We supply actuators to a large maker of classroom robot kits, which reopens our price every year. Its arms, walkers and pan-tilt heads need a standard-size digital position servo for each joint. Pupils block and drop these robots, so short stalls are daily events. They run indoors, in dust and in summer damp.

The customer's brackets and horns already exist and fix these interfaces:

- The body slides into a 41 x 20.5 mm pocket, slotted at the cable end for the lead. Its mounting and rear faces are 40.8 mm apart.
- The output lies on the long centre line, 10 mm from the cable end. Its 25-tooth, 5.9 mm spline ends 4.5 mm above the mounting face, inside a 14 mm opening in the bracket.
- A fixed pivot, 6 mm across and 5 mm long, stands on the rear face in line with the output. Horn and idler disc each take a 3 mm tapping screw.
- The mounting face has seven 1.6 mm pilot holes, 5 mm deep. Six form two rows 14.5 mm apart, at 3.1 mm pitch, centred 21.15 mm from the output. One lies on the centre line, 28.25 mm from it.
- The lead ends in the usual three-way servo plug, 2.54 mm pitch, supply in the middle.

| Need | Target or limit |
|---|---|
| Volume | 100,000 a year |
| Works cost | £3.00, falling 3% a year |
| Supply | 4.8 to 6.0 V, peaks to 2 A |
| Travel | 300 degrees, set by a 0.5 to 2.5 ms pulse |
| Stall torque at 6 V | 0.59 N·m (6 kg on a 10 mm lever) |
| Lasting torque | 0.2 N·m |
| Unloaded speed at 6 V | at least 270 degrees a second |
| Play at the output, new | at most 1.5 degrees |
| Stall of 2 s | no damage |
| Mass with lead | at most 50 g |
| Lead outside the case | at least 200 mm, bears a 20 N tug |

**Design reasoning**

## What the joint must carry

Six kilograms on a 10 mm lever is 59 N, giving 0.59 N·m. That same 59 N also pushes the shaft sideways, at worst at its tip. The output therefore needs two well-spaced bearings as well as strong teeth. The £3.00 aim at 100,000 a year points to moulded pieces and catalogue parts.

## Filling a fixed box

The height is fixed at 40.8 mm, so I stand the motor upright under a deck, at the end away from the output. The gears lie above the deck. The position sensor and the board share the space beside the motor.

| Choice | Taken | Rejected | Why |
|---|---|---|---|
| Motor position | upright, spur gears | lying lengthwise | needs an angled mesh and saves no height that counts |
| Reduction | four stages | three stages | wheels too large, as worked below |
| Gears | moulded plastic, brass motor pinion | all metal | stronger, but against the cost aim |
| Output bearings | two ball bearings | plain bushes | friction takes the torque margin |
| Motor | brushed, iron core | coreless | lighter, but dearer |
| Sensor | potentiometer | magnet and chip | no wear, but dearer |

## Motor and reduction

The motor is 17 mm across and 18 mm long. It turns at 11,500 rpm on 6 V and stalls at 4.1 mN·m and 0.9 A. The stages are 10:47, 11:49, 9:31 and 10:30, together 216.3:1. With an assumed efficiency of 0.7:

- stall torque: 4.1 mN·m x 216.3 x 0.7 = 0.62 N·m
- speed: 11,500 / 216.3 = 53 rpm, or 319 degrees a second
- peak current on reversing: 2 x 0.9 = 1.8 A

The cover is 18.2 mm wide inside, which limits the last wheel to 30 teeth of module 0.55, 17.3 mm over the tips. That gives 3:1. With three stages, the other two would need about 8.5:1 each. An 85-tooth wheel of module 0.3 measures 26 mm and does not fit.

## Two pins for three gears

The second and third stages both have 9 mm centres, so the train steps out to a short pin and back. The first and third gears share the centre pin.

The short pin's axis lies only 0.45 mm from the motor's, so the pin cannot stand in the deck. A hood over the motor pinion carries it, and the second gear is a bell that covers the hood. The third gear runs pinion down, with its wheel above the output wheel.

Modules grow with the load: 0.3, 0.3, 0.45 and 0.55, on faces of 1.2, 2, 3.2 and 5.8 mm. At stall the meshes carry about 2.7, 10, 34 and 75 N. I estimate 48 MPa at the first gear's roots, where acetal yields at 65. The glass-filled gears see up to 80 MPa and bear about 110 when damp. Both estimates need testing over a kit's life of daily stalls, whose number the buyer must give.

The 34 and 75 N bend the centre pin the same way. The deck end takes 40 N, and 40 N x 7.2 mm = 290 N·mm. On a 1.5 mm pin that is about 880 MPa, so the pins are hardened.

## Bearings under the horn

The 6 x 10 x 3 mm bearings sit 11.25 mm apart, and the shaft tip is 6.3 mm beyond the upper one. The payload puts 59 x 17.55 / 11.25 = 92 N on the upper bearing, and the mesh adds up to 21 N. A bearing of this size bears about 200 N at rest.

With the load turned the other way, the two carry 71 and 95 N. Plain bushes would then drag with 166 N x 0.2 x 3 mm = 0.10 N·m and leave 0.52 N·m, below the rating.

The upper bearing sits in the cover, under a ring that rises 0.7 mm into the bracket's opening. The lower one sits in the output gear and runs on a hollow boss of the deck. The sensor's shaft passes through that boss into the gear.

## Play, and the room to turn freely

Backlash is 0.04 to 0.05 mm a mesh. The last mesh gives 0.04 / 8.25 rad = 0.28 degrees at the output, the one before it 0.12, and the other two 0.04 together. Bores and bearings bring the estimate to just under 1 degree. Bores are therefore reamed to 1.53 mm for 1.5 mm pins, and crush ribs hold the sensor's flats without play.

The seats that set the centre distances have position zones of 0.10 or 0.11 mm. At the edge of these zones a mesh can touch on both flanks.

## Pieces and how they are made

| Piece | Material | Process | What it asks of the shape |
|---|---|---|---|
| Gear cover, middle case, bottom cover | PA6-GF30 | injection moulding | 0.6 degree draft on the walls, no slides in the mould |
| First gear | acetal | moulded, bore reamed | both sets of teeth and the cored bore in one mould half |
| Second and third gear | PA6-GF30 | moulded, bores reamed | the same |
| Output gear | PA6-GF30 | injection moulding | gear, shaft and spline in one piece |
| Motor pinion | brass | turned, reamed, hobbed | straight bore for a press fit |
| Strain relief | TPE | moulded on the lead | lead lies in the parting |
| Control board | FR4 | etched, placed, reflowed | notched round two screw posts |
| Insulating pad | foam | die cut | flat |
| Label | PET | die cut | flat |

Gates on the first and second gears lie in 0.4 mm wells, so no scar touches a running face. Motor, potentiometer, bearings, pins, screws, and the lead with its plug are bought.

## Wires without a plug inside

Two wires go to the motor, three to the potentiometer and three cores to the host, all soldered to the board. None crosses the joint. The potentiometer's wires hang in a loop below the board, so it is soldered and serviced outside the case. A foam pad then presses it on four lugs of the bottom cover.

## Assembly from two sides

1. Press the pins into the middle case and the pinion on the motor.
2. From below, fit the motor and the potentiometer. The motor's screws go in from above, the potentiometer's from below.
3. From above, add the first gear, second gear, output gear with its bearing, and third gear; grease them.
4. Lower the cover with its bearing.
5. From below, add the pad, the soldered board, the strain relief and the bottom cover.
6. Drive four 2 x 35 mm screws through the gear cover and middle case into the bottom cover, then apply the label.

Removing those four screws frees both covers.

## Check against the brief

A long stall at full drive overheats the motor, and its 5.4 W in a closed case can burn a pupil or start a fire. The controller must therefore cut the drive to half, which leaves 1.4 W at 6 V and 0.25 N·m at 4.8 V, once the joint has stood still under more than that for 2 s. This cut isn't in the model yet. Before release, a joint held blocked at 6 V until its temperature settles must prove it.

| Target | Verdict |
|---|---|
| 100,000 a year | not shown: moulded, hobbed, die-cut and bought pieces suit it, but cycle and assembly times must be worked out |
| £3.00, falling | not costed; plastic gears, brushed motor and potentiometer serve it, but pieces and labour must be priced before release |
| Supply, 2 A | to be tested: 1.8 A worked out, and motors vary |
| 300 degrees by pulse | travel met, within a 330 degree track; pulse control to be tested |
| 0.59 N·m stalled | to be tested: 0.62 N·m worked out, and tight meshes may take 0.03, so 4.1 mN·m must be the motor's least, not its mean |
| 0.2 N·m lasting | to be tested; about 0.29 A |
| 270 degrees a second | to be tested: 319 worked out, less the drag of the train |
| Play 1.5 degrees | to be tested: just under 1, with an estimated scatter of 0.3 |
| 2 s stall | to be tested; 5.4 W x 2 s warms the 17.5 g motor by about 1.4 K on average |
| 50 g | 45 g estimated, to be weighed |
| Lead | length met, about 250 mm; tug to be tested |
| Pocket and interfaces | met as drawn, 40.5 x 20.3 mm over the label and 40.8 mm between faces; moulding scatter and damp must be worked out against the 0.2 mm left in width; the strain relief stands 4.8 mm out through the slot, and the buyer must say if its 8 mm width passes |
| Dust and damp | to be tested, once the tight meshes below are cured |

These weak spots stay open; the buyer must be asked about those that limit use:

- There is no clutch and no current limit. A hard blow on the horn, as in a drop, can break teeth, so a clutch or tougher gears must be worked out, and more than half the stall torque cannot be held beyond 2 s.
- Endless reversals at stall torque are not covered and can overheat the motor, so the controller must limit them too.
- At 4.8 V the stall torque falls to about 0.5 N·m.
- Only the controller ends the travel, and the output can be turned by hand when unpowered, even off the sensor's track, where the controller must keep the drive off.
- There are no seals, and the lip that locates the gear cover breaks off beside the output wheel.
- I estimate that one new servo in eleven has a mesh touching on both flanks somewhere, and up to three in ten when damp. More backlash would cure it but adds play; that or closer seats must be chosen before release.
- The 1.48 and 1.53 mm reamers are special sizes.

design.py (build123d, millimetres) builds the pieces and their assembly, and ends with product, the parts list, where each made piece names the folder of its shop programs. Its other words: bodies: what moves as one, the first standing still; joins: how the copies of a body hold; joints: a tree, each at 0 in the pose drawn; couples: gears, screws, belts and cables; cables: drawn only; order: each copy with the way it comes from, and how far; show: about six seconds of the product at work; yearly: how many are made in a year; spec: the ratings, loads, sizes and flows of such a product; drives: what moves each axis; tools: tool points with their payload; tolerances: datums, sizes and fits that matter, by piece. Part 1 of 2:

FILE: design.py
"""Standard-size digital robot servo: 300 degrees, 6 kg cm, 4.8 to 6 V.

Pieces are drawn with the shaft along +Z and the cable end toward +X. Levels are measured from the seam under the gear cover.
"""
import math

from build123d import *


# Case, outside
LENGTH, WIDTH = 40.5, 20.2
COVER_H, MIDDLE_H, BOTTOM_H = 12.5, 17.5, 10.8
CORNER, CORNER_R, RIM_CHAMFER, RIM_CHAMFER_H = 0.9, 1, 0.7, 1.1
DRAFT = 0.6
OUTPUT_X = LENGTH / 2 - 10
RING_D, RING_H, RING_BORE = 13, 0.7, 6.3
NOTCH, NOTCH_R, NOTCH_DEPTH, NOTCH_BLEND = 4.6, 2.4, 2.1, 0.25
SCREW_X, SCREW_Y = 17.9, 7.8
BRACKET_X, BRACKET_PITCH, BRACKET_Y, BRACKET_END_X, BRACKET_D = -10.9, 3.1, 7.25, -18, 1.6
DIMPLE_XS, DIMPLE_D, DIMPLE_DEPTH, PIP_D = (-1.4, -14.8), 3, 0.3, 1
PIVOT_D, PIVOT_H = 6, 5
WITNESS_X, WITNESS_L, WITNESS_H, WITNESS_PROUD = 5.6, 10.2, 5.4, 0.08
LABEL_L, LABEL_W, LABEL_R, LABEL_T, LABEL_Z = 33.5, 15.5, 1.5, 0.1, -9.2

# Case, inside
COVER_WALL, WALL, DECK_T = 1, 1.3, 1.5
FIT, LEAD_IN = 0.06, 0.3  # play a side at seams, and the chamfer of seats
LIP_T, LIP_H, LIP_BREAK = 0.85, 0.5, 8  # the lip breaks off beside the output wheel
LUG_L, LUG_T, LUG_H, LUG_R = 1.2, 1, 1.2, 0.45
ROOM_R, ROOT_R = 0.6, 0.3  # upright inside corners, and roots of walls and hubs
POST_R, SCREW_CLEAR, SCREW_PILOT = 2, 2.2, 1.7
BRACKET_DEPTH = 5
HORN_PILOT, HORN_DEPTH, PIVOT_DEPTH = 2.5, 7, 6.5  # for a 3 mm tapping screw
RIB_T = 0.9
PUSH_FIT, PILOT_FIT = 0.01, 0.03  # play of the pins' tops and the bearings' bores, and of the motor's and potentiometer's pilots
PIN_GRIP, BEARING_GRIP = 0.015, 0.04  # interference of the pins in the deck and of the outer rings in their seats
CENTRE_ZONE, SEAT_ZONE = 0.1, 0.11  # zones of position of the centre pin's seats, and of the seats of the axes round it
BORE_ZONE, JOURNAL_ZONE = 0.04, 0.1  # zones about the teeth's axis, of the reamed bores and of the output gear's bearing seats
SOCKET_GRIP, CRUSH_R, CRUSH_L = 0.04, 0.3, 1.5  # interference on the socket's crush ribs, their radius and the length that grips

# Gear train, greased: module, teeth of the pinion, teeth of the wheel, face of the wheel, backlash.
# At the motor's stall the meshes carry 2.7, 10, 34 and 75 N. With the notch, the roots of the acetal first gear see 48 MPa
# (it yields at 65) and those of the glass-filled gears 80 MPa (they bear 110 when damp). Teeth, bores and bearings leave just under 1 degree of play at the output.
STAGE_1 = (0.3, 10, 47, 1.2, 0.05)
STAGE_2 = (0.3, 11, 49, 2, 0.04)
STAGE_3 = (0.45, 9, 31, 3.2, 0.045)
STAGE_4 = (0.55, 10, 30, 5.8, 0.04)
PRESSURE_ANGLE, SHIFT, PINION_ADDENDUM, WHEEL_FOOT = 25, 0.25, 0.9, 0.55  # all but the angle in modules
TIP_ROOM = 0.07  # between a pinion's tips and its wheel's roots
ROOT_SINK = 0.03  # the nine-tooth pinion's roots lie deeper, clear of the corners of the third wheel's tips
GAP, END_PLAY = 0.3, 0.15  # room between pieces that pass each other, and along the axes
WHEEL_GAP = GAP + END_PLAY  # between two gears, which both float
PIN_D, GEAR_BORE, PIN_BOSS_D = 1.5, 1.53, 3.2  # the bores are reamed
CENTRE_PIN_L, SHORT_PIN_L, SHORT_SEAT = 19, 13, 2.8
PIN_COVER, PIN_ROOM = 1.2, 0.1  # from the pins' tops to the face, and to the floors of their seats
WELL_D, WELL_DEPTH, GATES = 2, 0.4, 3  # wells that sink the gate scars below the running faces
FIRST_GATE_R, SECOND_GATE_R = 3.5, 5.3
BELL_D, BELL_WALL, BELL_DRAFT = 9.2, 1, 2
SKIRT_D, SKIRT_H, HUB_D, WEB_T, RIM_BORE = 12, 1.5, 6.7, 1.4, 12.4
THIRD_HUB_D, THIRD_RIM_BORE = 3.8, 10.4
SPLINE_D, SPLINE_ROOT, SPLINE_TEETH, SHAFT_END = 5.9, 5.45, 25, 17  # the 25-tooth spline of standard servo horns

# Bought units
BEARING_BORE, BEARING_D, BEARING_W, BEARING_SPLIT = 6, 10, 3, 7.4  # MR106ZZ
SHOULDER_D, RELIEF_D = 6.8, 8.6
MOTOR_D, MOTOR_L, MOTOR_BOSS_D, MOTOR_BOSS_H = 17, 18, 4.4, 1.2
MOTOR_SHAFT_D, MOTOR_SHAFT_L, MOTOR_SCREW_Y, MOTOR_SCREW_D, MOTOR_SCREW_L = 1.5, 4.5, 5.5, 1.6, 5
MOTOR_TAB_Y, MOTOR_TAIL = 5.5, 1  # the rear bearing and the folded tabs stand out by the tail
PINION_BORE, PINION_L, PINION_LEAD_IN = 1.48, 2, 0.15
POT_D, POT_T, POT_BUSH_D, POT_BUSH_H, POT_SHAFT_D, POT_FLATS = 11, 3.8, 4.6, 2.5, 3, 2
POT_TAB_W, POT_TAB_REACH, POT_TAB_T, POT_LUG_REACH, POT_LUG_L, POT_PITCH = 5, 7.4, 1.5, 6.7, 1.2, 1.7
POT_EAR_REACH, POT_EAR_W, POT_EAR_T, POT_TURN = 7.5, 3.6, 1, -60  # two opposed ears, turned clear of walls and posts
POT_SCREW_L, SOCKET_DEPTH = 5, 3.2
SCREW_D, SCREW_PITCH, SCREW_HEAD_D, SCREW_HEAD_H = 2, 0.6, 3.4, 1.2
CASE_SCREW_L, CASE_THREAD_L = 35, 9

# Board, wires and lead
BOARD_X0, BOARD_X1, BOARD_W, BOARD_T, BOARD_Z = 1, 18.6, 17.2, 1, -14.4
BOARD_REST_X, BOARD_REST = 1.7, 0.8
LEAD_PAD_X, LEAD_PAD_PITCH, MOTOR_PAD_AT, POT_PAD_X = 13, 2, (2.6, 5.5), 2.6
WIRE_HOLE, SENSOR_HOLE = 0.9, 0.7
PAD_L, PAD_W, PAD_T, PAD_R = 9, 6, 1.5, 1  # the controller squeezes it by 27%, which holds the board on its lugs
CORE_D = 1.5
MOTOR_WIRE_D, SENSOR_WIRE_D = 1, 0.7
SENSOR_PASS_X, SENSOR_LOOP_Z = 0, -21  # the sensor wires pass the board's edge and hang in a loop under it
RELIEF_FLANGE, RELIEF_FLANGE_T, RELIEF_NECK, RELIEF_NOSE, RELIEF_NOSE_L = (8, 4.4), 1, (6.2, 3.2), (5.8, 2.9), 3.8
RELIEF_NOSE_R, RELIEF_TAPER, RELIEF_BLEND, RELIEF_BEAD, RELIEF_BEAD_L, RELIEF_SEAM = 1.2, 3, 0.4, 0.12, 0.7, 0.06
RELIEF_ANCHOR_T = 1.4  # the inner flange, which takes a pull on the lead to the wall
RELIEF_NOTCH = 2.8  # less than the neck, so that closing the case grips the relief
PLUG_L, PLUG_W, PLUG_T, PLUG_PITCH = 14, 7.8, 2.6, 2.54  # JR servo plug


def centres(stage):
    module, pinion, wheel = stage[:3]
    return module * (pinion + wheel) / 2


def ratio(stage):
    return stage[2] / stage[1]


def wheel_tip(stage):
    return stage[0] * (stage[2] / 2 + 1 - SHIFT)


# Axes along the case
CENTRE_X = OUTPUT_X - centres(STAGE_4)
SHORT_X = CENTRE_X - centres(STAGE_2)
MOTOR_X = CENTRE_X - centres(STAGE_1)

# Levels, from the roof down
ROOF_Z = COVER_H - WALL
UPPER_BEARING_Z = COVER_H + RING_H - COVER_WALL - BEARING_W
WHEEL_3_Z = UPPER_BEARING_Z - GAP - STAGE_3[3]
OUTPUT_WHEEL_Z = WHEEL_3_Z - WHEEL_GAP - STAGE_4[3]
OUTPUT_Z = OUTPUT_WHEEL_Z - SKIRT_H
GEAR_3_Z = OUTPUT_WHEEL_Z - END_PLAY
GEAR_3_TOP = WHEEL_3_Z + STAGE_3[3]
PIN_BOSS_Z = GEAR_3_TOP + END_PLAY
GEAR_2_Z = GEAR_3_Z - WHEEL_GAP - STAGE_2[3]
GEAR_1_Z = GEAR_2_Z - WHEEL_GAP - STAGE_1[3]
DECK_Z = GEAR_1_Z - GAP
CEILING_Z = DECK_Z - DECK_T
POT_Z = CEILING_Z - END_PLAY
POT_EAR_Z = POT_Z - POT_T + POT_EAR_T
PIN_TOP = COVER_H - PIN_COVER
CENTRE_PIN_Z = MOTOR_Z = PIN_TOP - CENTRE_PIN_L
HOOD_Z = MOTOR_Z + MOTOR_SHAFT_L + GAP
SHORT_PIN_Z = PIN_TOP - SHORT_PIN_L
SHORT_BOSS_Z = SHORT_PIN_Z + SHORT_SEAT
HOOD_BORE = MOTOR_BOSS_D + PILOT_FIT
LEAD_Z = -MIDDLE_H - RELIEF_NOTCH / 2

SCREW_SPOTS = [(sx * SCREW_X, sy * SCREW_Y) for sx in (-1, 1) for sy in (-1, 1)]
BRACKET_SPOTS = [(BRACKET_X + k * BRACKET_PITCH, s * BRACKET_Y) for k in (-1, 0, 1) for s in (-1, 1)] + [(BRACKET_END_X, 0)]
MOTOR_SCREW_SPOTS = [(MOTOR_X, s * MOTOR_SCREW_Y) for s in (-1, 1)]
POT_PLACE = Location((OUTPUT_X, 0), POT_TURN)
POT_SCREW_SPOTS = [tuple((POT_PLACE * Pos(0, s * POT_EAR_REACH)).position)[:2] for s in (-1, 1)]
LUG_X, LUG_Y = SCREW_X - POST_R - FIT - LUG_L / 2, WIDTH / 2 - WALL - FIT - LUG_T / 2
BOARD_LUGS = [(x, s * LUG_Y) for x in (BOARD_REST_X, LUG_X) for s in (-1, 1)]
MOTOR_LUGS = [(-LUG_X, s * LUG_Y) for s in (-1, 1)]
LEAD_PADS = [(LEAD_PAD_X, k * LEAD_PAD_PITCH) for k in (-1, 0, 1)]
MOTOR_PADS = [(MOTOR_PAD_AT[0], s * MOTOR_PAD_AT[1]) for s in (-1, 1)]
POT_PADS = [(POT_PAD_X, k * POT_PITCH) for k in (-1, 0, 1)]
SLOPE = math.tan(math.radians(DRAFT))
UP = (Align.CENTER, Align.CENTER, Align.MIN)
DOWN = (Align.CENTER, Align.CENTER, Align.MAX)


def level(z):
    return Plane.XY.offset(z)


def drafted(sketch, height, angle=DRAFT):
    """A sketch extruded along Z, narrowing by the draft angle as it goes."""
    solids = []
    for face in sketch.faces():
        prism = Solid.extrude(face, (0, 0, height))
        sides = [f for f in prism.faces() if abs(f.normal_at().Z) < 0.5]
        solids.append(prism.draft(sides, Plane((0, 0, face.center().Z), z_dir=(0, 0, math.copysign(1, height))), angle))
    return solids


def case_outline(z):
    """The plan of the case at a seam."""
    with BuildSketch(level(z)) as outline:
        Rectangle(LENGTH, WIDTH)
        chamfer(outline.vertices(), CORNER)
        fillet(outline.vertices(), CORNER_R)
    return outline.sketch


def case_room(z, wall, post=POST_R, corner=ROOM_R):
    """The plan of the room inside the walls and the four screw posts."""
    with BuildSketch(level(z)) as room:
        Rectangle(LENGTH - 2 * wall, WIDTH - 2 * wall)
        with GridLocations(2 * (SCREW_X + post), 2 * (SCREW_Y + post), 2, 2):
            RectangleRounded(4 * post, 4 * post, post, mode=Mode.SUBTRACT)
        fillet([v for v in room.vertices() if abs(v.X) > LENGTH / 2 - wall - 0.01 or abs(v.Y) > WIDTH / 2 - wall - 0.01], corner)
    return room.sketch


def hollow(sketch, depth, angle=DRAFT):
    """The room that a core leaves: drafted, and rounded where its walls meet its floor."""
    room = drafted(sketch, depth, angle)[0]
    return room.fillet(ROOT_R, room.faces().sort_by(Axis.Z)[-1 if depth > 0 else 0].edges())


def ring_groove(z, outer, inner, depth, angle=DRAFT):
    """The recess that cores out a gear between hub and rim; it opens at level z."""
    with BuildSketch(level(z)) as ring:
        Circle(outer / 2)
        Circle(inner / 2, mode=Mode.SUBTRACT)
    return hollow(ring.sketch, depth, angle)


def gear_outline(z, stage, wheel, sink=0):
    """Involute teeth of a stage's wheel or pinion, with one full round in each root. A pinion has a tooth on +X, a wheel a gap on -X."""
    module, teeth, shift = stage[0], stage[2 if wheel else 1], -SHIFT if wheel else SHIFT
    angle, step = math.radians(PRESSURE_ANGLE), 360 / teeth
    pitch = module * teeth / 2
    base = pitch * math.cos(angle)
    foot = pitch - module * (WHEEL_FOOT - shift) - TIP_ROOM if wheel else base
    tip = pitch + module * ((1 if wheel else PINION_ADDENDUM) + shift)
    thickness = module * (math.pi / 2 + 2 * shift * math.tan(angle)) - stage[4] / 2

    def flank(part, side):
        """The point that lies so far from foot to tip, and the flank's way there."""
        radius = foot + (tip - foot) * part ** 1.5
        roll = math.acos(base / radius)
        half = thickness / (2 * pitch) + math.tan(angle) - angle - math.tan(roll) + roll
        return Vector(math.cos(half), side * math.sin(half)) * radius, Vector(math.cos(half - roll), side * math.sin(half - roll))

    root = {side: flank(0, side)[0] - flank(0, side)[1] * sink for side in (-1, 1)}
    with BuildLine() as tooth:
        for side in (-1, 1):
            Spline(*(flank(k / 8, side)[0] for k in range(9)), tangents=[flank(part, side)[1] for part in (0, 1)])
            if sink:
                Line(root[side], flank(0, side)[0])
        RadiusArc(flank(1, -1)[0], flank(1, 1)[0], -tip)
        TangentArc(root[1], root[-1].rotate(Axis.Z, step), tangent=-flank(0, 1)[1])
    first = 180 + step / 2 if wheel else 0
    with BuildSketch(level(z)) as outline:
        make_face([edge.rotate(Axis.Z, first + k * step) for k in range(teeth) for edge in tooth.edges()])
    return outline.sketch


def gate_wells(radius):
    """A ring of shallow wells in a gear's underside, one round each pin gate."""
    with BuildPart() as wells:
        with PolarLocations(radius, GATES):
            Cone(WELL_D / 2, (WELL_D - WELL_DEPTH) / 2, WELL_DEPTH, align=UP)
    return wells.part


def flatted(z, diameter, flats):
    """The section of the potentiometer's shaft end."""
    with BuildSketch(level(z)) as section:
        Circle(diameter / 2)
        Rectangle(2 * diameter, flats, mode=Mode.INTERSECT)
    return section.sketch


def relief_notch():
    """The notch in the bottom cover's rim that takes the neck of the strain relief."""
    with BuildSketch() as notch:
        with Locations((LENGTH / 2, 0)):
            Rectangle(4 * WALL, RELIEF_NECK[0] + FIT)
    return drafted(notch.sketch, -RELIEF_NOTCH)


def screw_way(z0, z1):
    """A case screw's clearance hole, formed by two tapered pins that meet in the middle."""
    waist, end = SCREW_CLEAR / 2, SCREW_CLEAR / 2 + (z1 - z0) / 2 * SLOPE
    with BuildPart() as hole:
        with BuildSketch(Plane.XZ):
            Polygon((0, z0), (end, z0), (waist, (z0 + z1) / 2), (end, z1), (0, z1), align=None)
        revolve(axis=Axis.Z)
    return hole.part


def mouth(x, y, z, diameter, way, size=LEAD_IN):
    """The lead-in of a hole that opens at level z, upward (way 1) or downward (-1)."""
    return Solid.make_cone(diameter / 2 + size, diameter / 2 - size / 2, 1.5 * size, Plane((x, y, z), z_dir=(0, 0, -way)))


def make_gear_cover():
    with BuildPart() as cover:
        add(drafted(case_outline(0), COVER_H))
        face = cover.faces().sort_by(Axis.Z)[-1]
        chamfer(face.edges(), RIM_CHAMFER, RIM_CHAMFER_H, reference=face)
        with BuildSketch(level(COVER_H)) as ring:
            with Locations((OUTPUT_X, 0)):
                Circle(RING_D / 2)
        add(drafted(ring.sketch, RING_H, 5))
        fillet(cover.faces().sort_by(Axis.Z)[-1].edges(), 0.25)
        add(hollow(case_room(0, COVER_WALL), ROOF_Z), mode=Mode.SUBTRACT)

        # Floors under the corner notches, and solid pads round the blind bracket holes
        with BuildSketch(level(ROOF_Z)):
            with GridLocations(LENGTH, WIDTH, 2, 2):
                RectangleRounded(2 * (NOTCH + COVER_WALL), 2 * (NOTCH + COVER_WALL), NOTCH_R + COVER_WALL)
            Rectangle(LENGTH - 2 * COVER_WALL, WIDTH - 2 * COVER_WALL, mode=Mode.INTERSECT)
        extrude(amount=-(NOTCH_DEPTH + COVER_WALL - WALL))
        with BuildSketch(level(ROOF_Z)) as pads:
            with Locations(*[(BRACKET_X - BRACKET_PITCH, s * (BRACKET_Y + BRACKET_D)) for s in (-1, 1)]):
                RectangleRounded(4 * BRACKET_PITCH + 2 * BRACKET_D, 4 * BRACKET_D, BRACKET_D)
            with Locations((BRACKET_END_X - BRACKET_D, 0)):
                SlotCenterToCenter(2 * BRACKET_D, 2 * BRACKET_D)
            Rectangle(LENGTH - 1.6 * COVER_WALL, WIDTH - 1.6 * COVER_WALL, mode=Mode.INTERSECT)
        add(drafted(pads.sketch, -(BRACKET_DEPTH + COVER_WALL - WALL)))

        # Seat of the upper bearing and bosses for the gear pins
        with Locations((OUTPUT_X, 0, ROOF_Z)):
            Cylinder(BEARING_D / 2 + COVER_WALL, ROOF_Z - UPPER_BEARING_Z, align=DOWN)
        with Locations((OUTPUT_X, 0, UPPER_BEARING_Z)):
            Cylinder((BEARING_D - BEARING_GRIP) / 2, BEARING_W, align=UP, mode=Mode.SUBTRACT)
            Cylinder(RELIEF_D / 2, BEARING_W + END_PLAY, align=UP, mode=Mode.SUBTRACT)
            Cylinder(RING_BORE / 2, COVER_H, align=UP, mode=Mode.SUBTRACT)
        add(mouth(OUTPUT_X, 0, UPPER_BEARING_Z, BEARING_D, -1), mode=Mode.SUBTRACT)
        for x in (CENTRE_X, SHORT_X):
            with Locations((x, 0, PIN_BOSS_Z)):
                Cylinder(PIN_BOSS_D / 2 + LEAD_IN, ROOF_Z - PIN_BOSS_Z, align=UP)
                Cylinder((PIN_D + PUSH_FIT) / 2, PIN_TOP + PIN_ROOM - PIN_BOSS_Z, align=UP, mode=Mode.SUBTRACT)
            add(mouth(x, 0, PIN_BOSS_Z, PIN_D, -1), mode=Mode.SUBTRACT)

        # The short pin's boss ends in a narrow collar, so that the tips of the third wheel pass clear of it
        with BuildSketch(level(PIN_BOSS_Z)) as step:
            with Locations((SHORT_X, 0)):
                Circle(PIN_BOSS_D)
                Circle(centres(STAGE_3) - wheel_tip(STAGE_3) - GAP, mode=Mode.SUBTRACT)
        extrude(step.sketch, GAP, mode=Mode.SUBTRACT)

        # Corner notches, screw holes, bracket holes and dimples
        with BuildSketch(level(COVER_H)) as notches:
            with GridLocations(LENGTH, WIDTH, 2, 2):
                RectangleRounded(2 * NOTCH, 2 * NOTCH, NOTCH_R)
        add(drafted(notches.sketch, -NOTCH_DEPTH, 2), mode=Mode.SUBTRACT)
        rims = cover.edges().filter_by_position(Axis.Z, COVER_H - 0.01, COVER_H + 0.01)
        fillet([e for e in rims if abs(e.center().X) > LENGTH / 2 - NOTCH - 0.01 and abs(e.center().Y) > WIDTH / 2 - NOTCH - 0.01], NOTCH_BLEND)
        with Locations(*SCREW_SPOTS):
            add(screw_way(0, COVER_H - NOTCH_DEPTH), mode=Mode.SUBTRACT)
        with Locations(*[(x, y, COVER_H) for x, y in BRACKET_SPOTS]):
            Cone(BRACKET_D / 2 - BRACKET_DEPTH * SLOPE, BRACKET_D / 2, BRACKET_DEPTH, align=DOWN, mode=Mode.SUBTRACT)
        with Locations(*[(x, 0, COVER_H - DIMPLE_DEPTH) for x in DIMPLE_XS]):
            Cone(DIMPLE_D / 2 - 2 * DIMPLE_DEPTH, DIMPLE_D / 2, DIMPLE_DEPTH, align=UP, mode=Mode.SUBTRACT)
            Cylinder(PIP_D / 2, DIMPLE_DEPTH / 2, align=UP)
    return cover.part


def make_middle_case():
    with BuildPart() as case:
        add(drafted(case_outline(-MIDDLE_H), MIDDLE_H))
        add(hollow(case_room(-MIDDLE_H, WALL), MIDDLE_H + CEILING_Z), mode=Mode.SUBTRACT)

        # Lip that locates the gear cover, and the tray of the deck
        add(drafted(case_room(0, COVER_WALL + FIT, POST_R + FIT), LIP_H, 5))
        add(hollow(case_room(LIP_H, COVER_WALL + FIT + LIP_T, POST_R + FIT + LIP_T, ROOT_R + FIT), DECK_Z - LIP_H), mode=Mode.SUBTRACT)

        # Room for the output wheel, which dips below the seam
        with BuildSketch():
            with Locations((OUTPUT_X - LIP_BREAK / 2, 0)):
                Rectangle(SCREW_X - OUTPUT_X + LIP_BREAK / 2, WIDTH, align=(Align.MIN, Align.CENTER))
                Rectangle(LENGTH / 2, LIP_BREAK, align=(Align.MIN, Align.CENTER))
        extrude(amount=LIP_H, mode=Mode.SUBTRACT)
        with Locations((OUTPUT_X, 0, 0)):
            Cylinder(wheel_tip(STAGE_4) + GAP, WHEEL_GAP - OUTPUT_WHEEL_Z, align=DOWN, mode=Mode.SUBTRACT)

        # Hollow boss for the lower bearing, with its ribs
        with BuildSketch(level(DECK_Z)) as ribs:
            with Locations((OUTPUT_X, 0)):
                Rectangle(RIB_T, WIDTH - 2 * WALL)
                Rectangle(LENGTH / 2 - WALL - OUTPUT_X, RIB_T, align=(Align.MIN, Align.CENTER))
        add(drafted(ribs.sketch, WALL))
        with Locations((OUTPUT_X, 0, DECK_Z)):
            Cylinder(SHOULDER_D / 2, OUTPUT_Z - DECK_Z, align=UP)
            Cylinder((BEARING_BORE - PUSH_FIT) / 2, OUTPUT_Z + BEARING_W - DECK_Z, align=UP)
        chamfer(case.faces().sort_by(Axis.Z)[-1].edges(), LEAD_IN)

        # Hood over the motor pinion, open toward the first gear; it carries the short pin
        with BuildSketch(level(DECK_Z)) as hood:
            with Locations((MOTOR_X, 0)):
                Circle(HOOD_BORE / 2 + RIB_T)
            with Locations((SHORT_X + PIN_BOSS_D / 2 + FIT, 0)):
                Rectangle(MOTOR_D, MOTOR_D, align=(Align.MIN, Align.CENTER), mode=Mode.SUBTRACT)
        add(drafted(hood.sketch, HOOD_Z + RIB_T - DECK_Z))
        with Locations((SHORT_X, 0, HOOD_Z + RIB_T)):
            Cylinder(PIN_BOSS_D / 2, SHORT_BOSS_Z - HOOD_Z - RIB_T, align=UP)
        with Locations((CENTRE_X, 0, MOTOR_Z)):
            Cylinder(PIN_BOSS_D / 2, GEAR_1_Z - END_PLAY / 2 - MOTOR_Z, align=UP)

        # Seat and cradle of the motor; the cradle is also the ledge that the centre pin is pressed down to
        with BuildSketch(level(CEILING_Z)):
            with Locations((MOTOR_X, 0)):
                SlotCenterToCenter(2 * MOTOR_SCREW_Y, 2 * POST_R, rotation=90)
                Circle(HOOD_BORE / 2 + WALL)
        extrude(amount=MOTOR_Z - CEILING_Z)
        cradle_r, cradle_end = MOTOR_D / 2 + GAP / 2, MOTOR_X + 0.35 * MOTOR_D
        with BuildSketch(level(CEILING_Z)) as cradle:
            with Locations((MOTOR_X, 0)):
                Circle(cradle_r + COVER_WALL)
            with Locations((cradle_end, 0)):
                Rectangle(COVER_WALL, WIDTH - WALL, align=(Align.MIN, Align.CENTER))
                Rectangle(2 * MOTOR_D, 2 * MOTOR_D, align=(Align.MAX, Align.CENTER), mode=Mode.SUBTRACT)
            with Locations((MOTOR_X, 0)):
                Circle(cradle_r, mode=Mode.SUBTRACT)
        add(drafted(cradle.sketch, -0.4 * MOTOR_L))

        # Pocket of the potentiometer, keyed by its tab, and the bosses that its ears are screwed to; one is tied to the wall and a post
        with BuildSketch(level(CEILING_Z)):
            with Locations(POT_PLACE):
                Circle(POT_D / 2 + 2 * FIT + RIB_T)
        extrude(amount=-POT_TAB_T)
        with BuildSketch(level(CEILING_Z)) as bosses:
            with Locations(*POT_SCREW_SPOTS):
                Circle(POST_R + FIT)
            x, y = POT_SCREW_SPOTS[1]
            with Locations((x, y)):
                Rectangle(LENGTH / 2 - WALL / 2 - x, 2 * (POST_R + FIT), align=(Align.MIN, Align.CENTER))
            Polygon((x - POST_R, y), (LENGTH / 2 - WALL / 2, y), (LENGTH / 2 - WALL / 2, SCREW_Y), (SCREW_X - POST_R + GAP, SCREW_Y), align=None)
        add(drafted(bosses.sketch, POT_EAR_Z - CEILING_Z))
        with BuildSketch(level(CEILING_Z)) as pocket:
            with Locations(POT_PLACE):
                Circle(POT_D / 2 + 2 * FIT)
                Rectangle(POT_TAB_REACH, POT_TAB_W + 2 * FIT, align=(Align.MAX, Align.CENTER))
        add(drafted(pocket.sketch, -POT_T, -DRAFT), mode=Mode.SUBTRACT)

        # Ribs that back the board, and two that keep it from sliding toward the motor
        with BuildSketch(level(CEILING_Z)) as rests:
            with Locations(*[(x, math.copysign(BOARD_W / 2, y)) for x, y in BOARD_LUGS]):
                Rectangle(LUG_L + 2 * GAP, 2 * BOARD_REST)
        add(drafted(rests.sketch, BOARD_Z + BOARD_T + END_PLAY - CEILING_Z))
        with BuildSketch(level(CEILING_Z)) as stops:
            with Locations(*[(BOARD_X0 - FIT, s * BOARD_W / 2) for s in (-1, 1)]):
                Rectangle(LUG_L, 2 * BOARD_REST, align=(Align.MAX, Align.CENTER))
        add(drafted(stops.sketch, BOARD_Z - CEILING_Z))

        # Holes
        with Locations((OUTPUT_X, 0, CEILING_Z)):
            Cylinder((POT_BUSH_D + PILOT_FIT) / 2, POT_BUSH_H + GAP, align=UP, mode=Mode.SUBTRACT)
            Cylinder(POT_SHAFT_D / 2 + GAP, MIDDLE_H, align=UP, mode=Mode.SUBTRACT)
        add(mouth(OUTPUT_X, 0, CEILING_Z, POT_BUSH_D, -1), mode=Mode.SUBTRACT)
        with Locations((MOTOR_X, 0, MOTOR_Z)):
            Cylinder(HOOD_BORE / 2, HOOD_Z - MOTOR_Z, align=UP, mode=Mode.SUBTRACT)
        add(mouth(MOTOR_X, 0, MOTOR_Z, HOOD_BORE, -1), mode=Mode.SUBTRACT)
        for x, floor, top in ((CENTRE_X, CENTRE_PIN_Z, GEAR_1_Z - END_PLAY / 2), (SHORT_X, SHORT_PIN_Z, SHORT_BOSS_Z)):
            with Locations((x, 0, floor)):
                Cylinder((PIN_D - PIN_GRIP) / 2, top - floor, align=UP, mode=Mode.SUBTRACT)
            add(mouth(x, 0, top, PIN_D, 1, LEAD_IN / 2), mode=Mode.SUBTRACT)
        with Locations(*MOTOR_SCREW_SPOTS):
            Hole((MOTOR_SCREW_D + SCREW_CLEAR - SCREW_D) / 2)
        for x, y in POT_SCREW_SPOTS:
            with Locations((x, y, POT_EAR_Z)):
                Cylinder(SCREW_PILOT / 2, DECK_Z - POT_EAR_Z, align=UP, mode=Mode.SUBTRACT)
            add(mouth(x, y, POT_EAR_Z, SCREW_PILOT, -1, LEAD_IN / 2), mode=Mode.SUBTRACT)
        with Locations(*SCREW_SPOTS):
            add(screw_way(-MIDDLE_H, 0), mode=Mode.SUBTRACT)
        for x, y in SCREW_SPOTS:
            add(mouth(x, y, 0, SCREW_CLEAR, 1), mode=Mode.SUBTRACT)
    return case.part


def make_bottom_cover():
    """Its origin lies in its own seam."""
    floor, board, pilot = WALL - BOTTOM_H, BOARD_Z + MIDDLE_H, BOTTOM_H - WALL - GAP
    with BuildPart() as cover:
        add(drafted(case_outline(0), -BOTTOM_H))
        face = cover.faces().sort_by(Axis.Z)[0]
        chamfer(face.edges(), RIM_CHAMFER, RIM_CHAMFER_H, reference=face)
        with Locations((OUTPUT_X, 0, -BOTTOM_H)):  # pivot for a bracket's idler disc
            Cone(PIVOT_D / 2 - PIVOT_H * SLOPE, PIVOT_D / 2, PIVOT_H, align=DOWN)
        fillet(cover.faces().sort_by(Axis.Z)[0].edges(), 0.4)
        with BuildSketch() as witness:  # witness of the mould insert for a side cable exit
            with Locations((WITNESS_X, WIDTH / 2 + WITNESS_PROUD)):
                Rectangle(WITNESS_L, WALL / 2, align=(Align.CENTER, Align.MAX))
        add(drafted(witness.sketch, -WITNESS_H))
        add(hollow(case_room(0, WALL), floor), mode=Mode.SUBTRACT)
        with Locations((OUTPUT_X, 0, floor)):  # the pivot goes on inside, for the length of its screw
            Cylinder(PIVOT_D / 2 - GAP, PIVOT_DEPTH - PIVOT_H, align=UP)

        # Ribs that end in lugs: these locate the cover in the middle case, and four of them carry the board
        with BuildSketch(level(floor)) as ribs:
            with Locations(*[(x, y + math.copysign(GAP / 2, y)) for x, y in BOARD_LUGS + MOTOR_LUGS]):
                Rectangle(LUG_L + 2 * GAP, LUG_T + 2 * GAP)
        add(drafted(ribs.sketch, -floor))
        for spots, height in ((BOARD_LUGS, board), (MOTOR_LUGS, LUG_H)):
            with BuildSketch() as lugs:
                with Locations(*spots):
                    RectangleRounded(LUG_L, LUG_T, LUG_R)
            add(drafted(lugs.sketch, height, 1))

        # Notch of the strain relief, pilot holes of the case screws and of the idler's screw
        add(relief_notch(), mode=Mode.SUBTRACT)
        with Locations(*SCREW_SPOTS):
            Cone((SCREW_PILOT - pilot * SLOPE) / 2, (SCREW_PILOT + pilot * SLOPE) / 2, pilot, align=DOWN, mode=Mode.SUBTRACT)
        for x, y in SCREW_SPOTS:
            add(mouth(x, y, 0, SCREW_PILOT, 1), mode=Mode.SUBTRACT)
        with Locations((OUTPUT_X, 0, -BOTTOM_H - PIVOT_H)):
            Cylinder(HORN_PILOT / 2, PIVOT_DEPTH, align=UP, mode=Mode.SUBTRACT)
        add(mouth(OUTPUT_X, 0, -BOTTOM_H - PIVOT_H, HORN_PILOT, -1), mode=Mode.SUBTRACT)
    return cover.part


def make_motor_pinion():
    with BuildPart() as pinion:
        extrude(gear_outline(0, STAGE_1, False), PINION_L)
        Hole(PINION_BORE / 2)
        add(mouth(0, 0, PINION_L, PINION_BORE, 1, PINION_LEAD_IN), mode=Mode.SUBTRACT)
    return pinion.part


def make_first_gear():
    top = GEAR_3_Z - END_PLAY / 2 - GEAR_1_Z
    with BuildPart() as gear:
        extrude(gear_outline(0, STAGE_1, True), STAGE_1[3])
        extrude(gear_outline(STAGE_1[3], STAGE_2, False), top - STAGE_1[3])
        add(gate_wells(FIRST_GATE_R), mode=Mode.SUBTRACT)
        Hole(GEAR_BORE / 2)
        add(mouth(0, 0, 0, GEAR_BORE, -1, LEAD_IN / 2), mode=Mode.SUBTRACT)
    return gear.part


def make_second_gear():
    """A bell that covers the hood: the wheel is its brim, the pinion its crown."""
    crown, hub = WHEEL_3_Z - WHEEL_GAP - GEAR_2_Z, SHORT_BOSS_Z + END_PLAY / 2 - GEAR_2_Z
    with BuildPart() as gear:
        extrude(gear_outline(0, STAGE_2, True), STAGE_2[3])
        Cone(BELL_D / 2 + crown * SLOPE, BELL_D / 2, crown, align=UP)
        fillet(gear.faces().sort_by(Axis.Z)[-1].edges(), BELL_WALL)
        extrude(gear_outline(crown, STAGE_3, False, ROOT_SINK), GEAR_3_TOP - GEAR_2_Z - crown)
        add(ring_groove(0, BELL_D - 2 * BELL_WALL + 2 * crown * SLOPE, PIN_BOSS_D, crown - WALL, BELL_DRAFT), mode=Mode.SUBTRACT)
        Cylinder(PIN_BOSS_D / 2 + GAP, hub, align=UP, mode=Mode.SUBTRACT)
        add(gate_wells(SECOND_GATE_R), mode=Mode.SUBTRACT)
        Hole(GEAR_BORE / 2)
        add(mouth(0, 0, hub, GEAR_BORE, -1, LEAD_IN / 2), mode=Mode.SUBTRACT)
    return gear.part


def make_third_gear():
    """It runs pinion down, with its wheel above the output gear."""
    wheel, top = WHEEL_3_Z - GEAR_3_Z, GEAR_3_TOP - GEAR_3_Z
    with BuildPart() as gear:
        extrude(gear_outline(0, STAGE_4, False), wheel)
        extrude(gear_outline(wheel, STAGE_3, True), STAGE_3[3])
        add(ring_groove(top, THIRD_RIM_BORE, THIRD_HUB_D, wheel + WEB_T - top), mode=Mode.SUBTRACT)
        Hole(GEAR_BORE / 2)
        add(mouth(0, 0, 0, GEAR_BORE, -1, LEAD_IN / 2), mode=Mode.SUBTRACT)
    return gear.part


def make_output_gear():
    web, shoulder, end = BEARING_W + GAP, UPPER_BEARING_Z - END_PLAY - OUTPUT_Z, SHAFT_END - OUTPUT_Z
    spline = shoulder + END_PLAY + BEARING_W
    step = 360 / SPLINE_TEETH
    tooth = [(SPLINE_ROOT, -0.4), (SPLINE_D, -0.14), (SPLINE_D, 0.14), (SPLINE_ROOT, 0.4)]
    with BuildPart() as gear:
        Cylinder(SKIRT_D / 2, SKIRT_H, align=UP)
        extrude(gear_outline(SKIRT_H, STAGE_4, True), STAGE_4[3])
        Cylinder(HUB_D / 2 + GAP, shoulder, align=UP)
        add(ring_groove(shoulder, RIM_BORE, HUB_D, web + WEB_T - shoulder), mode=Mode.SUBTRACT)

        # Journal, which slides into the upper bearing as the cover goes on
        with Locations((0, 0, shoulder)):
            Cylinder((BEARING_BORE - PUSH_FIT) / 2, spline - shoulder, align=UP)
        top = gear.faces().sort_by(Axis.Z)[-1]
        chamfer(top.edges(), (BEARING_BORE - SPLINE_D) / 4, LEAD_IN, reference=top)

        # Spline, with a lead-in for the horn
        with BuildSketch(level(spline)):
            Polygon(*[Vector(d / 2, 0).rotate(Axis.Z, (k + part) * step) for k in range(SPLINE_TEETH) for d, part in tooth], align=None)
        extrude(amount=end - spline)
        with BuildSketch(Plane.XZ):
            Polygon((SPLINE_D / 2 - 0.4, end), (SPLINE_D / 2 + 0.2, end - 0.6), (SPLINE_D / 2 + 0.2, end), align=None)
        revolve(axis=Axis.Z, mode=Mode.SUBTRACT)
        with Locations((0, 0, end)):
            Cylinder(HORN_PILOT / 2, HORN_DEPTH, align=DOWN, mode=Mode.SUBTRACT)
        add(mouth(0, 0, end, HORN_PILOT, 1), mode=Mode.SUBTRACT)

        # Seat of the lower bearing, and the socket of the potentiometer's shaft; four short crush ribs hold its flats without play
        Cylinder((BEARING_D - BEARING_GRIP) / 2, BEARING_W, align=UP, mode=Mode.SUBTRACT)
        Cylinder(RELIEF_D / 2, web, align=UP, mode=Mode.SUBTRACT)
        add(mouth(0, 0, 0, BEARING_D, -1), mode=Mode.SUBTRACT)
        floor, ribs = end - HORN_DEPTH - 2 * WEB_T, web + SOCKET_DEPTH - CRUSH_L
        extrude(flatted(web, POT_SHAFT_D + 2 * FIT, POT_FLATS + 2 * FIT), floor - web, mode=Mode.SUBTRACT)
        with BuildSketch(level(ribs)):
            with GridLocations(POT_SHAFT_D / 2, POT_FLATS - SOCKET_GRIP + 2 * CRUSH_R, 2, 2):
                Circle(CRUSH_R)
        extrude(amount=floor - ribs)
        add(mouth(0, 0, web, POT_SHAFT_D, -1), mode=Mode.SUBTRACT)
    return gear.part


def make_strain_relief():
    """It is overmoulded on the lead and fuses with 80 mm2 of its insulation, so that a tug ends at the inner flange.

    The lead runs along X; the origin lies on the outer face of the case.
    """
    neck, end = WALL + FIT, RELIEF_FLANGE_T + RELIEF_NOSE_L
    bead, narrowing = end - RELIEF_BEAD_L, (RELIEF_NOSE_L - RELIEF_BEAD_L) * math.tan(math.radians(RELIEF_TAPER))
    swell = RELIEF_BEAD - narrowing
    with BuildPart() as relief:
        with BuildSketch(Plane.YZ):
            RectangleRounded(RELIEF_FLANGE[0], RELIEF_FLANGE[1], 0.5)
        extrude(amount=RELIEF_FLANGE_T)

        # Nose, blended into the flange, with a bead at its end and the mould's seam along its edges
        with BuildSketch(Plane.YZ.offset(RELIEF_FLANGE_T)):
            RectangleRounded(RELIEF_NOSE[0], RELIEF_NOSE[1], RELIEF_NOSE_R)
        extrude(amount=bead - RELIEF_FLANGE_T, taper=RELIEF_TAPER)
        fillet(relief.edges(Select.LAST).group_by(Axis.X)[0], RELIEF_BLEND)
        with BuildSketch(Plane.YZ.offset(bead)):
            RectangleRounded(RELIEF_NOSE[0] + 2 * swell, RELIEF_NOSE[1] + 2 * swell, RELIEF_NOSE_R + swell)
        extrude(amount=RELIEF_BEAD_L)
        fillet(relief.faces().sort_by(Axis.X)[-1].edges(), 0.3)
        with BuildSketch():
            root, tip = RELIEF_NOSE[0] / 2 + RELIEF_SEAM, RELIEF_NOSE[0] / 2 - narrowing + RELIEF_SEAM
            Polygon((RELIEF_FLANGE_T, -root), (bead, -tip), (bead, tip), (RELIEF_FLANGE_T, root), align=None)
        extrude(amount=2 * RELIEF_SEAM, both=True)

        # Neck, inner flange and the lead's room
        with BuildSketch(Plane.YZ):
            Rectangle(*RELIEF_NECK)
        extrude(amount=-neck)
        with BuildSketch(Plane.YZ.offset(-neck)):
            RectangleRounded(RELIEF_FLANGE[0], RELIEF_FLANGE[1], 0.5)
        extrude(amount=-RELIEF_ANCHOR_T)
        with BuildSketch(Plane.YZ):
            SlotOverall(3 * CORE_D, CORE_D)
        extrude(amount=end, both=True, mode=Mode.SUBTRACT)
    return relief.part


def board_corners():
    """The board's outline; it is notched for the two screw posts of the cable end."""
    x, y = SCREW_X - POST_R - GAP, SCREW_Y - POST_R - GAP
    half = [(BOARD_X0, BOARD_W / 2), (x, BOARD_W / 2), (x, y + 1), (x + 1, y), (BOARD_X1, y)]
    return [(u, -v) for u, v in half] + half[::-1]


def make_control_board():
    with BuildPart() as board:
        with BuildSketch():
            Polygon(*board_corners(), align=None)
            with Locations(*LEAD_PADS, *MOTOR_PADS):
                Circle(WIRE_HOLE / 2, mode=Mode.SUBTRACT)
            with Locations(*POT_PADS):
                Circle(SENSOR_HOLE / 2, mode=Mode.SUBTRACT)
        extrude(amount=BOARD_T)
    return board.part


def make_insulating_pad():
    with BuildPart() as pad:
        with BuildSketch():
            RectangleRounded(PAD_L, PAD_W, PAD_R)
        extrude(amount=PAD_T)
    return pad.part


def make_label():
    with BuildPart() as label:
        with BuildSketch():
            RectangleRounded(LABEL_L, LABEL_W, LABEL_R)
        extrude(amount=LABEL_T)
    return label.part


def make_motor():
    with BuildPart() as motor:
        Cylinder(MOTOR_D / 2, MOTOR_L, align=DOWN)
        fillet(motor.faces().sort_by(Axis.Z)[-1].edges(), 0.8)
        chamfer(motor.faces().sort_by(Axis.Z)[0].edges(), 0.2)
        Cylinder(MOTOR_BOSS_D / 2, MOTOR_BOSS_H, align=UP)
        with Locations((0, 0, -MOTOR_L)):
            Cone(2, 2.5, MOTOR_TAIL, align=DOWN)  # rear bearing, open so that an anvil reaches the shaft
            with GridLocations(0, 2 * MOTOR_TAB_Y, 1, 2):
                Box(2, 1.6, MOTOR_TAIL, align=DOWN)
        Hole(MOTOR_SHAFT_D / 2 + 0.02)
        with GridLocations(0, 2 * MOTOR_SCREW_Y, 1, 2):
            Cylinder(MOTOR_SCREW_D / 2, 3, align=DOWN, mode=Mode.SUBTRACT)
    return motor.part


def make_motor_shaft():
    with BuildPart() as shaft:
        with Locations((0, 0, MOTOR_SHAFT_L)):
            Cylinder(MOTOR_SHAFT_D / 2, MOTOR_SHAFT_L + MOTOR_L + MOTOR_TAIL, align=DOWN)
        chamfer(shaft.faces().sort_by(Axis.Z)[-1].edges(), 0.15)
    return shaft.part


def make_potentiometer():
    with BuildPart() as body:
        Cylinder(POT_D / 2, POT_T, align=DOWN)
        Box(POT_TAB_REACH, POT_TAB_W, POT_TAB_T, align=(Align.MAX, Align.CENTER, Align.MAX))
        with Locations(*[(-POT_LUG_REACH, k * POT_PITCH, -POT_TAB_T) for k in (-1, 0, 1)]):
            Box(0.3, 1, POT_LUG_L, align=DOWN)
        with BuildSketch(level(-POT_T)):
            SlotCenterToCenter(2 * POT_EAR_REACH, POT_EAR_W, rotation=90)
            with GridLocations(0, 2 * POT_EAR_REACH, 1, 2):
                Circle(SCREW_CLEAR / 2, mode=Mode.SUBTRACT)
        extrude(amount=POT_EAR_T)
        Cylinder(POT_BUSH_D / 2, POT_BUSH_H, align=UP)
        with Locations((0, 0, 1 - POT_T)):
            Cylinder(POT_SHAFT_D / 2 + 0.03, 2 * POT_T, align=UP, mode=Mode.SUBTRACT)
    return body.part


def make_potentiometer_shaft():
    flats = OUTPUT_Z + BEARING_W - POT_Z
    with BuildPart() as shaft:
        with Locations((0, 0, flats)):
            Cylinder(POT_SHAFT_D / 2, flats + POT_T - 1.05, align=DOWN)
        extrude(flatted(flats, POT_SHAFT_D, POT_FLATS), GAP + SOCKET_DEPTH)
        chamfer(shaft.faces().sort_by(Axis.Z)[-1].edges(), LEAD_IN)
    return shaft.part


def make_bearing_inner():
    with BuildPart() as ring:
        Cylinder(BEARING_SPLIT / 2, BEARING_W, align=UP)
        Hole(BEARING_BORE / 2)
        chamfer(ring.edges().filter_by(GeomType.CIRCLE).group_by(SortBy.RADIUS)[0], 0.1)
    return ring.part


def make_bearing_outer():
    """The outer ring with its shields, which lie a little below the faces."""
    with BuildPart() as ring:
        Cylinder(BEARING_D / 2, BEARING_W, align=UP)
        chamfer(ring.edges().filter_by(GeomType.CIRCLE), 0.1)
        Hole(BEARING_SPLIT / 2 + FIT)
        with Locations((0, 0, 0), (0, 0, BEARING_W)):
            Cylinder(RELIEF_D / 2 + 0.2, 0.3, mode=Mode.SUBTRACT)
    return ring.part


def gear_pin(length):
    with BuildPart() as pin:
        Cylinder(PIN_D / 2, length, align=UP)
        chamfer(pin.edges().filter_by(GeomType.CIRCLE), 0.15)
    return pin.part


def make_centre_pin():
    return gear_pin(CENTRE_PIN_L)


def make_short_pin():
    return gear_pin(SHORT_PIN_L)


def pan_screw(diameter, length, head_d, head_h):
    with BuildPart() as screw:
        Cylinder(head_d / 2, head_h, align=UP)
        fillet(screw.faces().sort_by(Axis.Z)[-1].edges(), head_h / 2)
        Cylinder(diameter / 2, length, align=DOWN)
        chamfer(screw.faces().sort_by(Axis.Z)[0].edges(), diameter / 8)
        for turn in (0, 90):  # cross recess
            with BuildSketch(Plane.XZ.rotated((0, 0, turn))):
                Polygon((-0.33 * head_d, head_h), (-0.25, 0.2), (0.25, 0.2), (0.33 * head_d, head_h), align=None)
            extrude(amount=0.25, both=True, mode=Mode.SUBTRACT)
    return screw.part


def make_case_screw():
    return pan_screw(SCREW_D, CASE_SCREW_L, SCREW_HEAD_D, SCREW_HEAD_H)


def make_motor_screw():
    return pan_screw(MOTOR_SCREW_D, MOTOR_SCREW_L, 3.2, 1.3)


def make_potentiometer_screw():
    return pan_screw(SCREW_D, POT_SCREW_L, SCREW_HEAD_D, SCREW_HEAD_H)


def make_plug():
    """The wires enter at X = 0. Two chamfers key it in its socket."""
    with BuildPart() as plug:
        Box(PLUG_L, PLUG_W, PLUG_T, align=(Align.MIN, Align.CENTER, Align.CENTER))
        chamfer(plug.edges().filter_by(Axis.X).group_by(Axis.Z)[0], 0.6)
        with GridLocations(0, PLUG_PITCH, 1, 3):
            Box(4, 1.7, 1.7, mode=Mode.SUBTRACT)
            with Locations((PLUG_L, 0, 0)):
                Box(12, 0.9, 0.9, mode=Mode.SUBTRACT)
            with Locations((PLUG_L / 2 + 1, 0, PLUG_T / 2)):
                Box(3, 1.5, 1, mode=Mode.SUBTRACT)
    return plug.part


FACE_AHEAD = 20
SERVO = Location((0, COVER_H - FACE_AHEAD, WIDTH / 2), (90, 0, 0))
SHAFT_WAY = [0, -1, 0]


def at(x, y, z, turn=(0, 0, 0)):
    return SERVO * Location((x, y, z), turn)


def point(x, y, z):
    return [round(v, 3) for v in at(x, y, z).position]


def way(x, y, z):
    return [x, -z, y]


def wire(d, finish, *spots):
    return {"d": d, "finish": finish, "through": [["case", point(*spot), way(*heading)] for spot, heading in spots]}


def placed(x, z, diameter, zone):
    """A round seat on the centre line, and the zone that its axis must lie in."""
    return {"at": [x, 0, round(z, 3)], "d": round(diameter, 3), "position": zone}


LEAD_SAG, LEAD_SWING = 4, 1.5
LEAD_TURN_X, LEAD_BEND_R, LEAD_FAR_Z, LEAD_NEAR_Z = 52, 9, -62, 26
LEAD_LIES = PLUG_W / 2 - WIDTH / 2
PLUG_AT = (LEAD_TURN_X + 5 * LEAD_BEND_R, LEAD_LIES, 0)


def lead_core(k):
    """One core of the flat lead, from its pad on the board to its contact in the plug."""
    y, bend = k * CORE_D, BOARD_Z - LEAD_Z
    x, r = LEAD_TURN_X + LEAD_BEND_R, LEAD_BEND_R
    return wire(CORE_D, "black rubber",
                ((*LEAD_PADS[k + 1], BOARD_Z), (0, 0, -1)),
                ((LEAD_PAD_X + bend, y, LEAD_Z), (1, 0, 0)),
                ((LENGTH / 2 + 6, y, LEAD_Z), (1, 0, 0)),
                ((LEAD_TURN_X, y - LEAD_SAG, LEAD_Z + LEAD_SWING), (1, -0.15, 0)),
                ((x, y + (LEAD_LIES - LEAD_SAG) / 2, LEAD_Z + LEAD_SWING - r), (0, 0, -1)),
                ((x, y + LEAD_LIES, LEAD_FAR_Z), (0, 0, -1)),
                ((x + r, y + LEAD_LIES, LEAD_FAR_Z - r), (1, 0, 0)),
                ((x + 2 * r, y + LEAD_LIES, LEAD_FAR_Z), (0, 0, 1)),
                ((x + 2 * r, y + LEAD_LIES, LEAD_NEAR_Z), (0, 0, 1)),
                ((x + 3 * r, y + LEAD_LIES, LEAD_NEAR_Z + r), (1, 0, 0)),
                ((x + 4 * r, y + LEAD_LIES, LEAD_NEAR_Z), (0, 0, -1)),
                ((PLUG_AT[0], k * PLUG_PITCH + LEAD_LIES, PLUG_AT[2] - 2), (0, 0, -1)))


def motor_wire(k):
    x, y = MOTOR_PADS[k]
    low, bend = MOTOR_Z - MOTOR_L - MOTOR_TAIL / 2 - 0.15, 4 * MOTOR_WIRE_D
    return wire(MOTOR_WIRE_D, "red rubber", ((x, y, BOARD_Z), (0, 0, -1)), ((x, y, low + bend), (0, 0, -1)),
                ((x - bend, y, low), (-1, 0, 0)), ((MOTOR_X + 1, math.copysign(MOTOR_TAB_Y, y), low), (-1, 0, 0)))


def sensor_wire(k, colour):
    """From its lug past the board's edge, then in a loop to its pad from below, so that the board is soldered and serviced outside the case."""
    x, y, z = (POT_PLACE * Pos(-POT_LUG_REACH, (1 - k) * POT_PITCH, POT_Z - POT_TAB_T - POT_LUG_L)).position
    (u, v), bend = POT_PADS[k], 3 * SENSOR_WIRE_D
    across = Vector(u - SENSOR_PASS_X, v - y)
    low = (SENSOR_PASS_X + across.X / 2, y + across.Y / 2, SENSOR_LOOP_Z - across.length / 2)
    return wire(SENSOR_WIRE_D, f"{colour} rubber", ((x, y, z), (0, 0, -1)), ((x - bend, y, z - bend), (-1, 0, 0)),
                ((SENSOR_PASS_X + bend, y, z - bend), (-1, 0, 0)), ((SENSOR_PASS_X, y, z - 2 * bend), (0, 0, -1)),
                ((SENSOR_PASS_X, y, SENSOR_LOOP_Z), (0, 0, -1)), (low, across.normalized()),
                ((u, v, SENSOR_LOOP_Z), (0, 0, 1)), ((u, v, BOARD_Z), (0, 0, 1)))

if __name__ == "__main__":
    bearing_inner, bearing_outer = make_bearing_inner(), make_bearing_outer()
    case_screw, motor_screw, potentiometer_screw = make_case_screw(), make_motor_screw(), make_potentiometer_screw()
    label_y = WIDTH / 2 - (LABEL_Z + MIDDLE_H) * SLOPE
    assembly = Compound(children=[
        at(0, 0, 0) * make_middle_case(),  # Middle case-1
        at(0, 0, 0) * make_gear_cover(),  # Gear cover-1
        at(0, 0, -MIDDLE_H) * make_bottom_cover(),  # Bottom cover-1
        *[at(x, y, COVER_H - NOTCH_DEPTH, (0, 0, 20)) * case_screw for x, y in SCREW_SPOTS],  # Case screw
        at(0, label_y, LABEL_Z, (DRAFT - 90, 0, 0)) * make_label(),  # Label-1
        at(MOTOR_X, 0, MOTOR_Z) * make_motor(),  # Motor-1
        at(MOTOR_X, 0, MOTOR_Z) * make_motor_shaft(),  # Motor shaft-1
        at(MOTOR_X, 0, MOTOR_Z + MOTOR_SHAFT_L, (180, 0, 0)) * make_motor_pinion(),  # Motor pinion-1
        *[at(x, y, DECK_Z) * motor_screw for x, y in MOTOR_SCREW_SPOTS],  # Motor screw
        at(CENTRE_X, 0, CENTRE_PIN_Z) * make_centre_pin(),  # Centre pin-1
        at(SHORT_X, 0, SHORT_PIN_Z) * make_short_pin(),  # Short pin-1
        at(CENTRE_X, 0, GEAR_1_Z) * make_first_gear(),  # First gear-1
        at(SHORT_X, 0, GEAR_2_Z) * make_second_gear(),  # Second gear-1
        at(CENTRE_X, 0, GEAR_3_Z) * make_third_gear(),  # Third gear-1
        at(OUTPUT_X, 0, OUTPUT_Z) * make_output_gear(),  # Output gear-1
        *[at(OUTPUT_X, 0, z) * bearing_inner for z in (OUTPUT_Z, UPPER_BEARING_Z)],  # Bearing inner ring
        *[at(OUTPUT_X, 0, z) * bearing_outer for z in (OUTPUT_Z, UPPER_BEARING_Z)],  # Bearing outer ring
        at(OUTPUT_X, 0, POT_Z, (0, 0, POT_TURN)) * make_potentiometer(),  # Potentiometer-1
        at(OUTPUT_X, 0, POT_Z) * make_potentiometer_shaft(),  # Potentiometer shaft-1
        *[at(x, y, POT_Z - POT_T, (180, 0, 0)) * potentiometer_screw for x, y in POT_SCREW_SPOTS],  # Potentiometer screw
        at(OUTPUT_X, 0, POT_Z - POT_T - PAD_T) * make_insulating_pad(),  # Insulating pad-1
        at(0, 0, BOARD_Z) * make_control_board(),  # Control board-1
        at(LENGTH / 2, 0, LEAD_Z) * make_strain_relief(),  # Strain relief-1
        at(*PLUG_AT, (0, 90, 0)) * make_plug(),  # Plug-1
    ])

MOTOR = "brushed iron-core DC motor 17 x 18, 6 V, 11500 rpm, stall 4.1 mN m at 0.9 A, ground 1.5 mm shaft"
POTENTIOMETER = "servo potentiometer 11 mm with two ears, 5k linear, 330 degree track, no stops, flatted 3 mm shaft"
BEARING = "ball bearing MR106ZZ 6 x 10 x 3"
CASE_FINISH = "#262626 plastic"
FROM_TOP, FROM_BOTTOM = way(0, 0, 1), way(0, 0, -1)
RATED_STALL, RATED_LEVER = 0.59, 10

product = {
    "name": "Digital robot servo, 300 degrees, 6 kg cm",
    "yearly": 100000,
    "pieces": {
        "Gear cover": {"folder": "gear_cover", "material": "PA6-GF30", "finish": CASE_FINISH},
        "Middle case": {"folder": "middle_case", "material": "PA6-GF30", "finish": CASE_FINISH},
        "Bottom cover": {"folder": "bottom_cover", "material": "PA6-GF30", "finish": CASE_FINISH},
        "Motor pinion": {"folder": "motor_pinion", "material": "brass C360", "finish": "brass"},
        "First gear": {"folder": "first_gear", "material": "acetal (POM)", "finish": "white plastic"},
        "Second gear": {"folder": "second_gear", "material": "PA6-GF30", "finish": "white plastic"},
        "Third gear": {"folder": "third_gear", "material": "PA6-GF30", "finish": "white plastic"},
        "Output gear": {"folder": "output_gear", "material": "PA6-GF30", "finish": "white plastic"},
        "Strain relief": {"folder": "strain_relief", "material": "TPE", "finish": "black rubber"},
        "Control board": {"folder": "control_board", "material": "FR4", "finish": "green plastic"},
        "Insulating pad": {"folder": "insulating_pad", "material": "foam", "finish": "black foam"},
        "Label": {"folder": "label", "material": "PET", "finish": "#3c3c3c plastic"},
        "Motor": {"bought": MOTOR, "material": "steel", "finish": "zinc steel", "grams": 17.5,
                  "threads": [{"male": False, "d": MOTOR_SCREW_D, "pitch": 0.35, "from": [0, y, 0], "to": [0, y, -3]} for _, y in MOTOR_SCREW_SPOTS]},
        "Motor shaft": {"bought": MOTOR, "material": "steel", "finish": "steel", "grams": 0.3},
        "Potentiometer": {"bought": POTENTIOMETER, "material": "PBT-GF30", "finish": "black plastic", "grams": 1.5},
        "Potentiometer shaft": {"bought": POTENTIOMETER, "material": "brass", "finish": "brass", "grams": 0.7},
        "Bearing inner ring": {"bought": BEARING, "material": "steel", "finish": "steel", "grams": 0.3},
        "Bearing outer ring": {"bought": BEARING, "material": "steel", "finish": "steel", "grams": 0.4},
        "Centre pin": {"bought": "hardened ground dowel pin 1.5 x 19", "material": "hardened steel", "finish": "steel", "grams": 0.26},
        "Short pin": {"bought": "hardened ground dowel pin 1.5 x 13", "material": "hardened steel", "finish": "steel", "grams": 0.18},
        "Case screw": {"bought": "thread-forming pan head screw 2 x 35, cross recess PH0, black", "material": "steel", "finish": "blackened steel", "grams": 0.75,
                       "threads": [{"male": True, "d": SCREW_D, "pitch": -SCREW_PITCH, "from": [0, 0, CASE_THREAD_L - CASE_SCREW_L], "to": [0, 0, -CASE_SCREW_L]}]},
        "Motor screw": {"bought": "ISO7045 M1.6x5"},  # set with thread-locker
        "Potentiometer screw": {"bought": "thread-forming pan head screw 2 x 5, cross recess PH0", "material": "steel", "finish": "zinc steel", "grams": 0.2,
                                "threads": [{"male": True, "d": SCREW_D, "pitch": -SCREW_PITCH, "from": [0, 0, 0], "to": [0, 0, -POT_SCREW_L]}]},
        "Plug": {"bought": "JR servo plug on a 3-core supply lead, contacts at 2.54 mm, 6 V DC 3 A", "material": "PA6", "finish": "black plastic", "grams": 0.5},
    },
    "bodies": {
        "case": ["Middle case-1"],
        "output": ["Output gear-1", "Potentiometer shaft-1", "Bearing outer ring-1", "Bearing inner ring-2"],
        "third gear": ["Third gear-1"],
        "second gear": ["Second gear-1"],
        "first gear": ["First gear-1"],
        "rotor": ["Motor shaft-1", "Motor pinion-1"],
    },
    "joins": [
        ["Motor pinion-1", "Motor shaft-1", "press"],
        ["Bearing outer ring-1", "Output gear-1", "press"],
        ["Bearing outer ring-2", "Gear cover-1", "press"],
        ["Centre pin-1", "Middle case-1", "press"],
        ["Short pin-1", "Middle case-1", "press"],
        ["Potentiometer shaft-1", "Output gear-1", "press"],
        ["Insulating pad-1", "Potentiometer-1", "glue"],  # self-adhesive
        ["Label-1", "Middle case-1", "glue"],  # self-adhesive
    ],
    "joints": [
        {"name": "output", "type": "hinge", "on": "case", "moves": "output", "at": point(OUTPUT_X, 0, UPPER_BEARING_Z), "axis": SHAFT_WAY, "range": [-150, 150]},  # ended by the controller, with no stop
        {"name": "third gear", "type": "hinge", "on": "case", "moves": "third gear", "at": point(CENTRE_X, 0, WHEEL_3_Z), "axis": SHAFT_WAY},
        {"name": "second gear", "type": "hinge", "on": "case", "moves": "second gear", "at": point(SHORT_X, 0, WHEEL_3_Z), "axis": SHAFT_WAY},
        {"name": "first gear", "type": "hinge", "on": "case", "moves": "first gear", "at": point(CENTRE_X, 0, GEAR_2_Z), "axis": SHAFT_WAY},
        {"name": "rotor", "type": "hinge", "on": "case", "moves": "rotor", "at": point(MOTOR_X, 0, MOTOR_Z), "axis": SHAFT_WAY},
    ],
    "couples": [
        {"follows": "third gear", "drive": "output", "ratio": -ratio(STAGE_4), "between": ["Third gear-1", "Output gear-1"]},
        {"follows": "second gear", "drive": "third gear", "ratio": -ratio(STAGE_3), "between": ["Second gear-1", "Third gear-1"]},
        {"follows": "first gear", "drive": "second gear", "ratio": -ratio(STAGE_2), "between": ["First gear-1", "Second gear-1"]},
        {"follows": "rotor", "drive": "first gear", "ratio": -ratio(STAGE_1), "between": ["Motor pinion-1", "First gear-1"]},
    ],
    # 4.1 mN m x 216.3 x 0.7 (teeth, pins, bridge and lead) = 0.62 N m at stall; 11500 rpm / 216.3 = 319 degrees a second; a third of stall may last.
    "drives": [{"joint": "output", "by": ["Motor-1", "Motor shaft-1"], "rated": 0.2, "peak": 0.62, "speed": 310, "brake": False}],
    "tools": [{"on": "Output gear-1", "at": point(OUTPUT_X - RATED_LEVER, 0, SHAFT_END), "payload_kg": 6}],  # the stall rating, at its lever on the user's horn
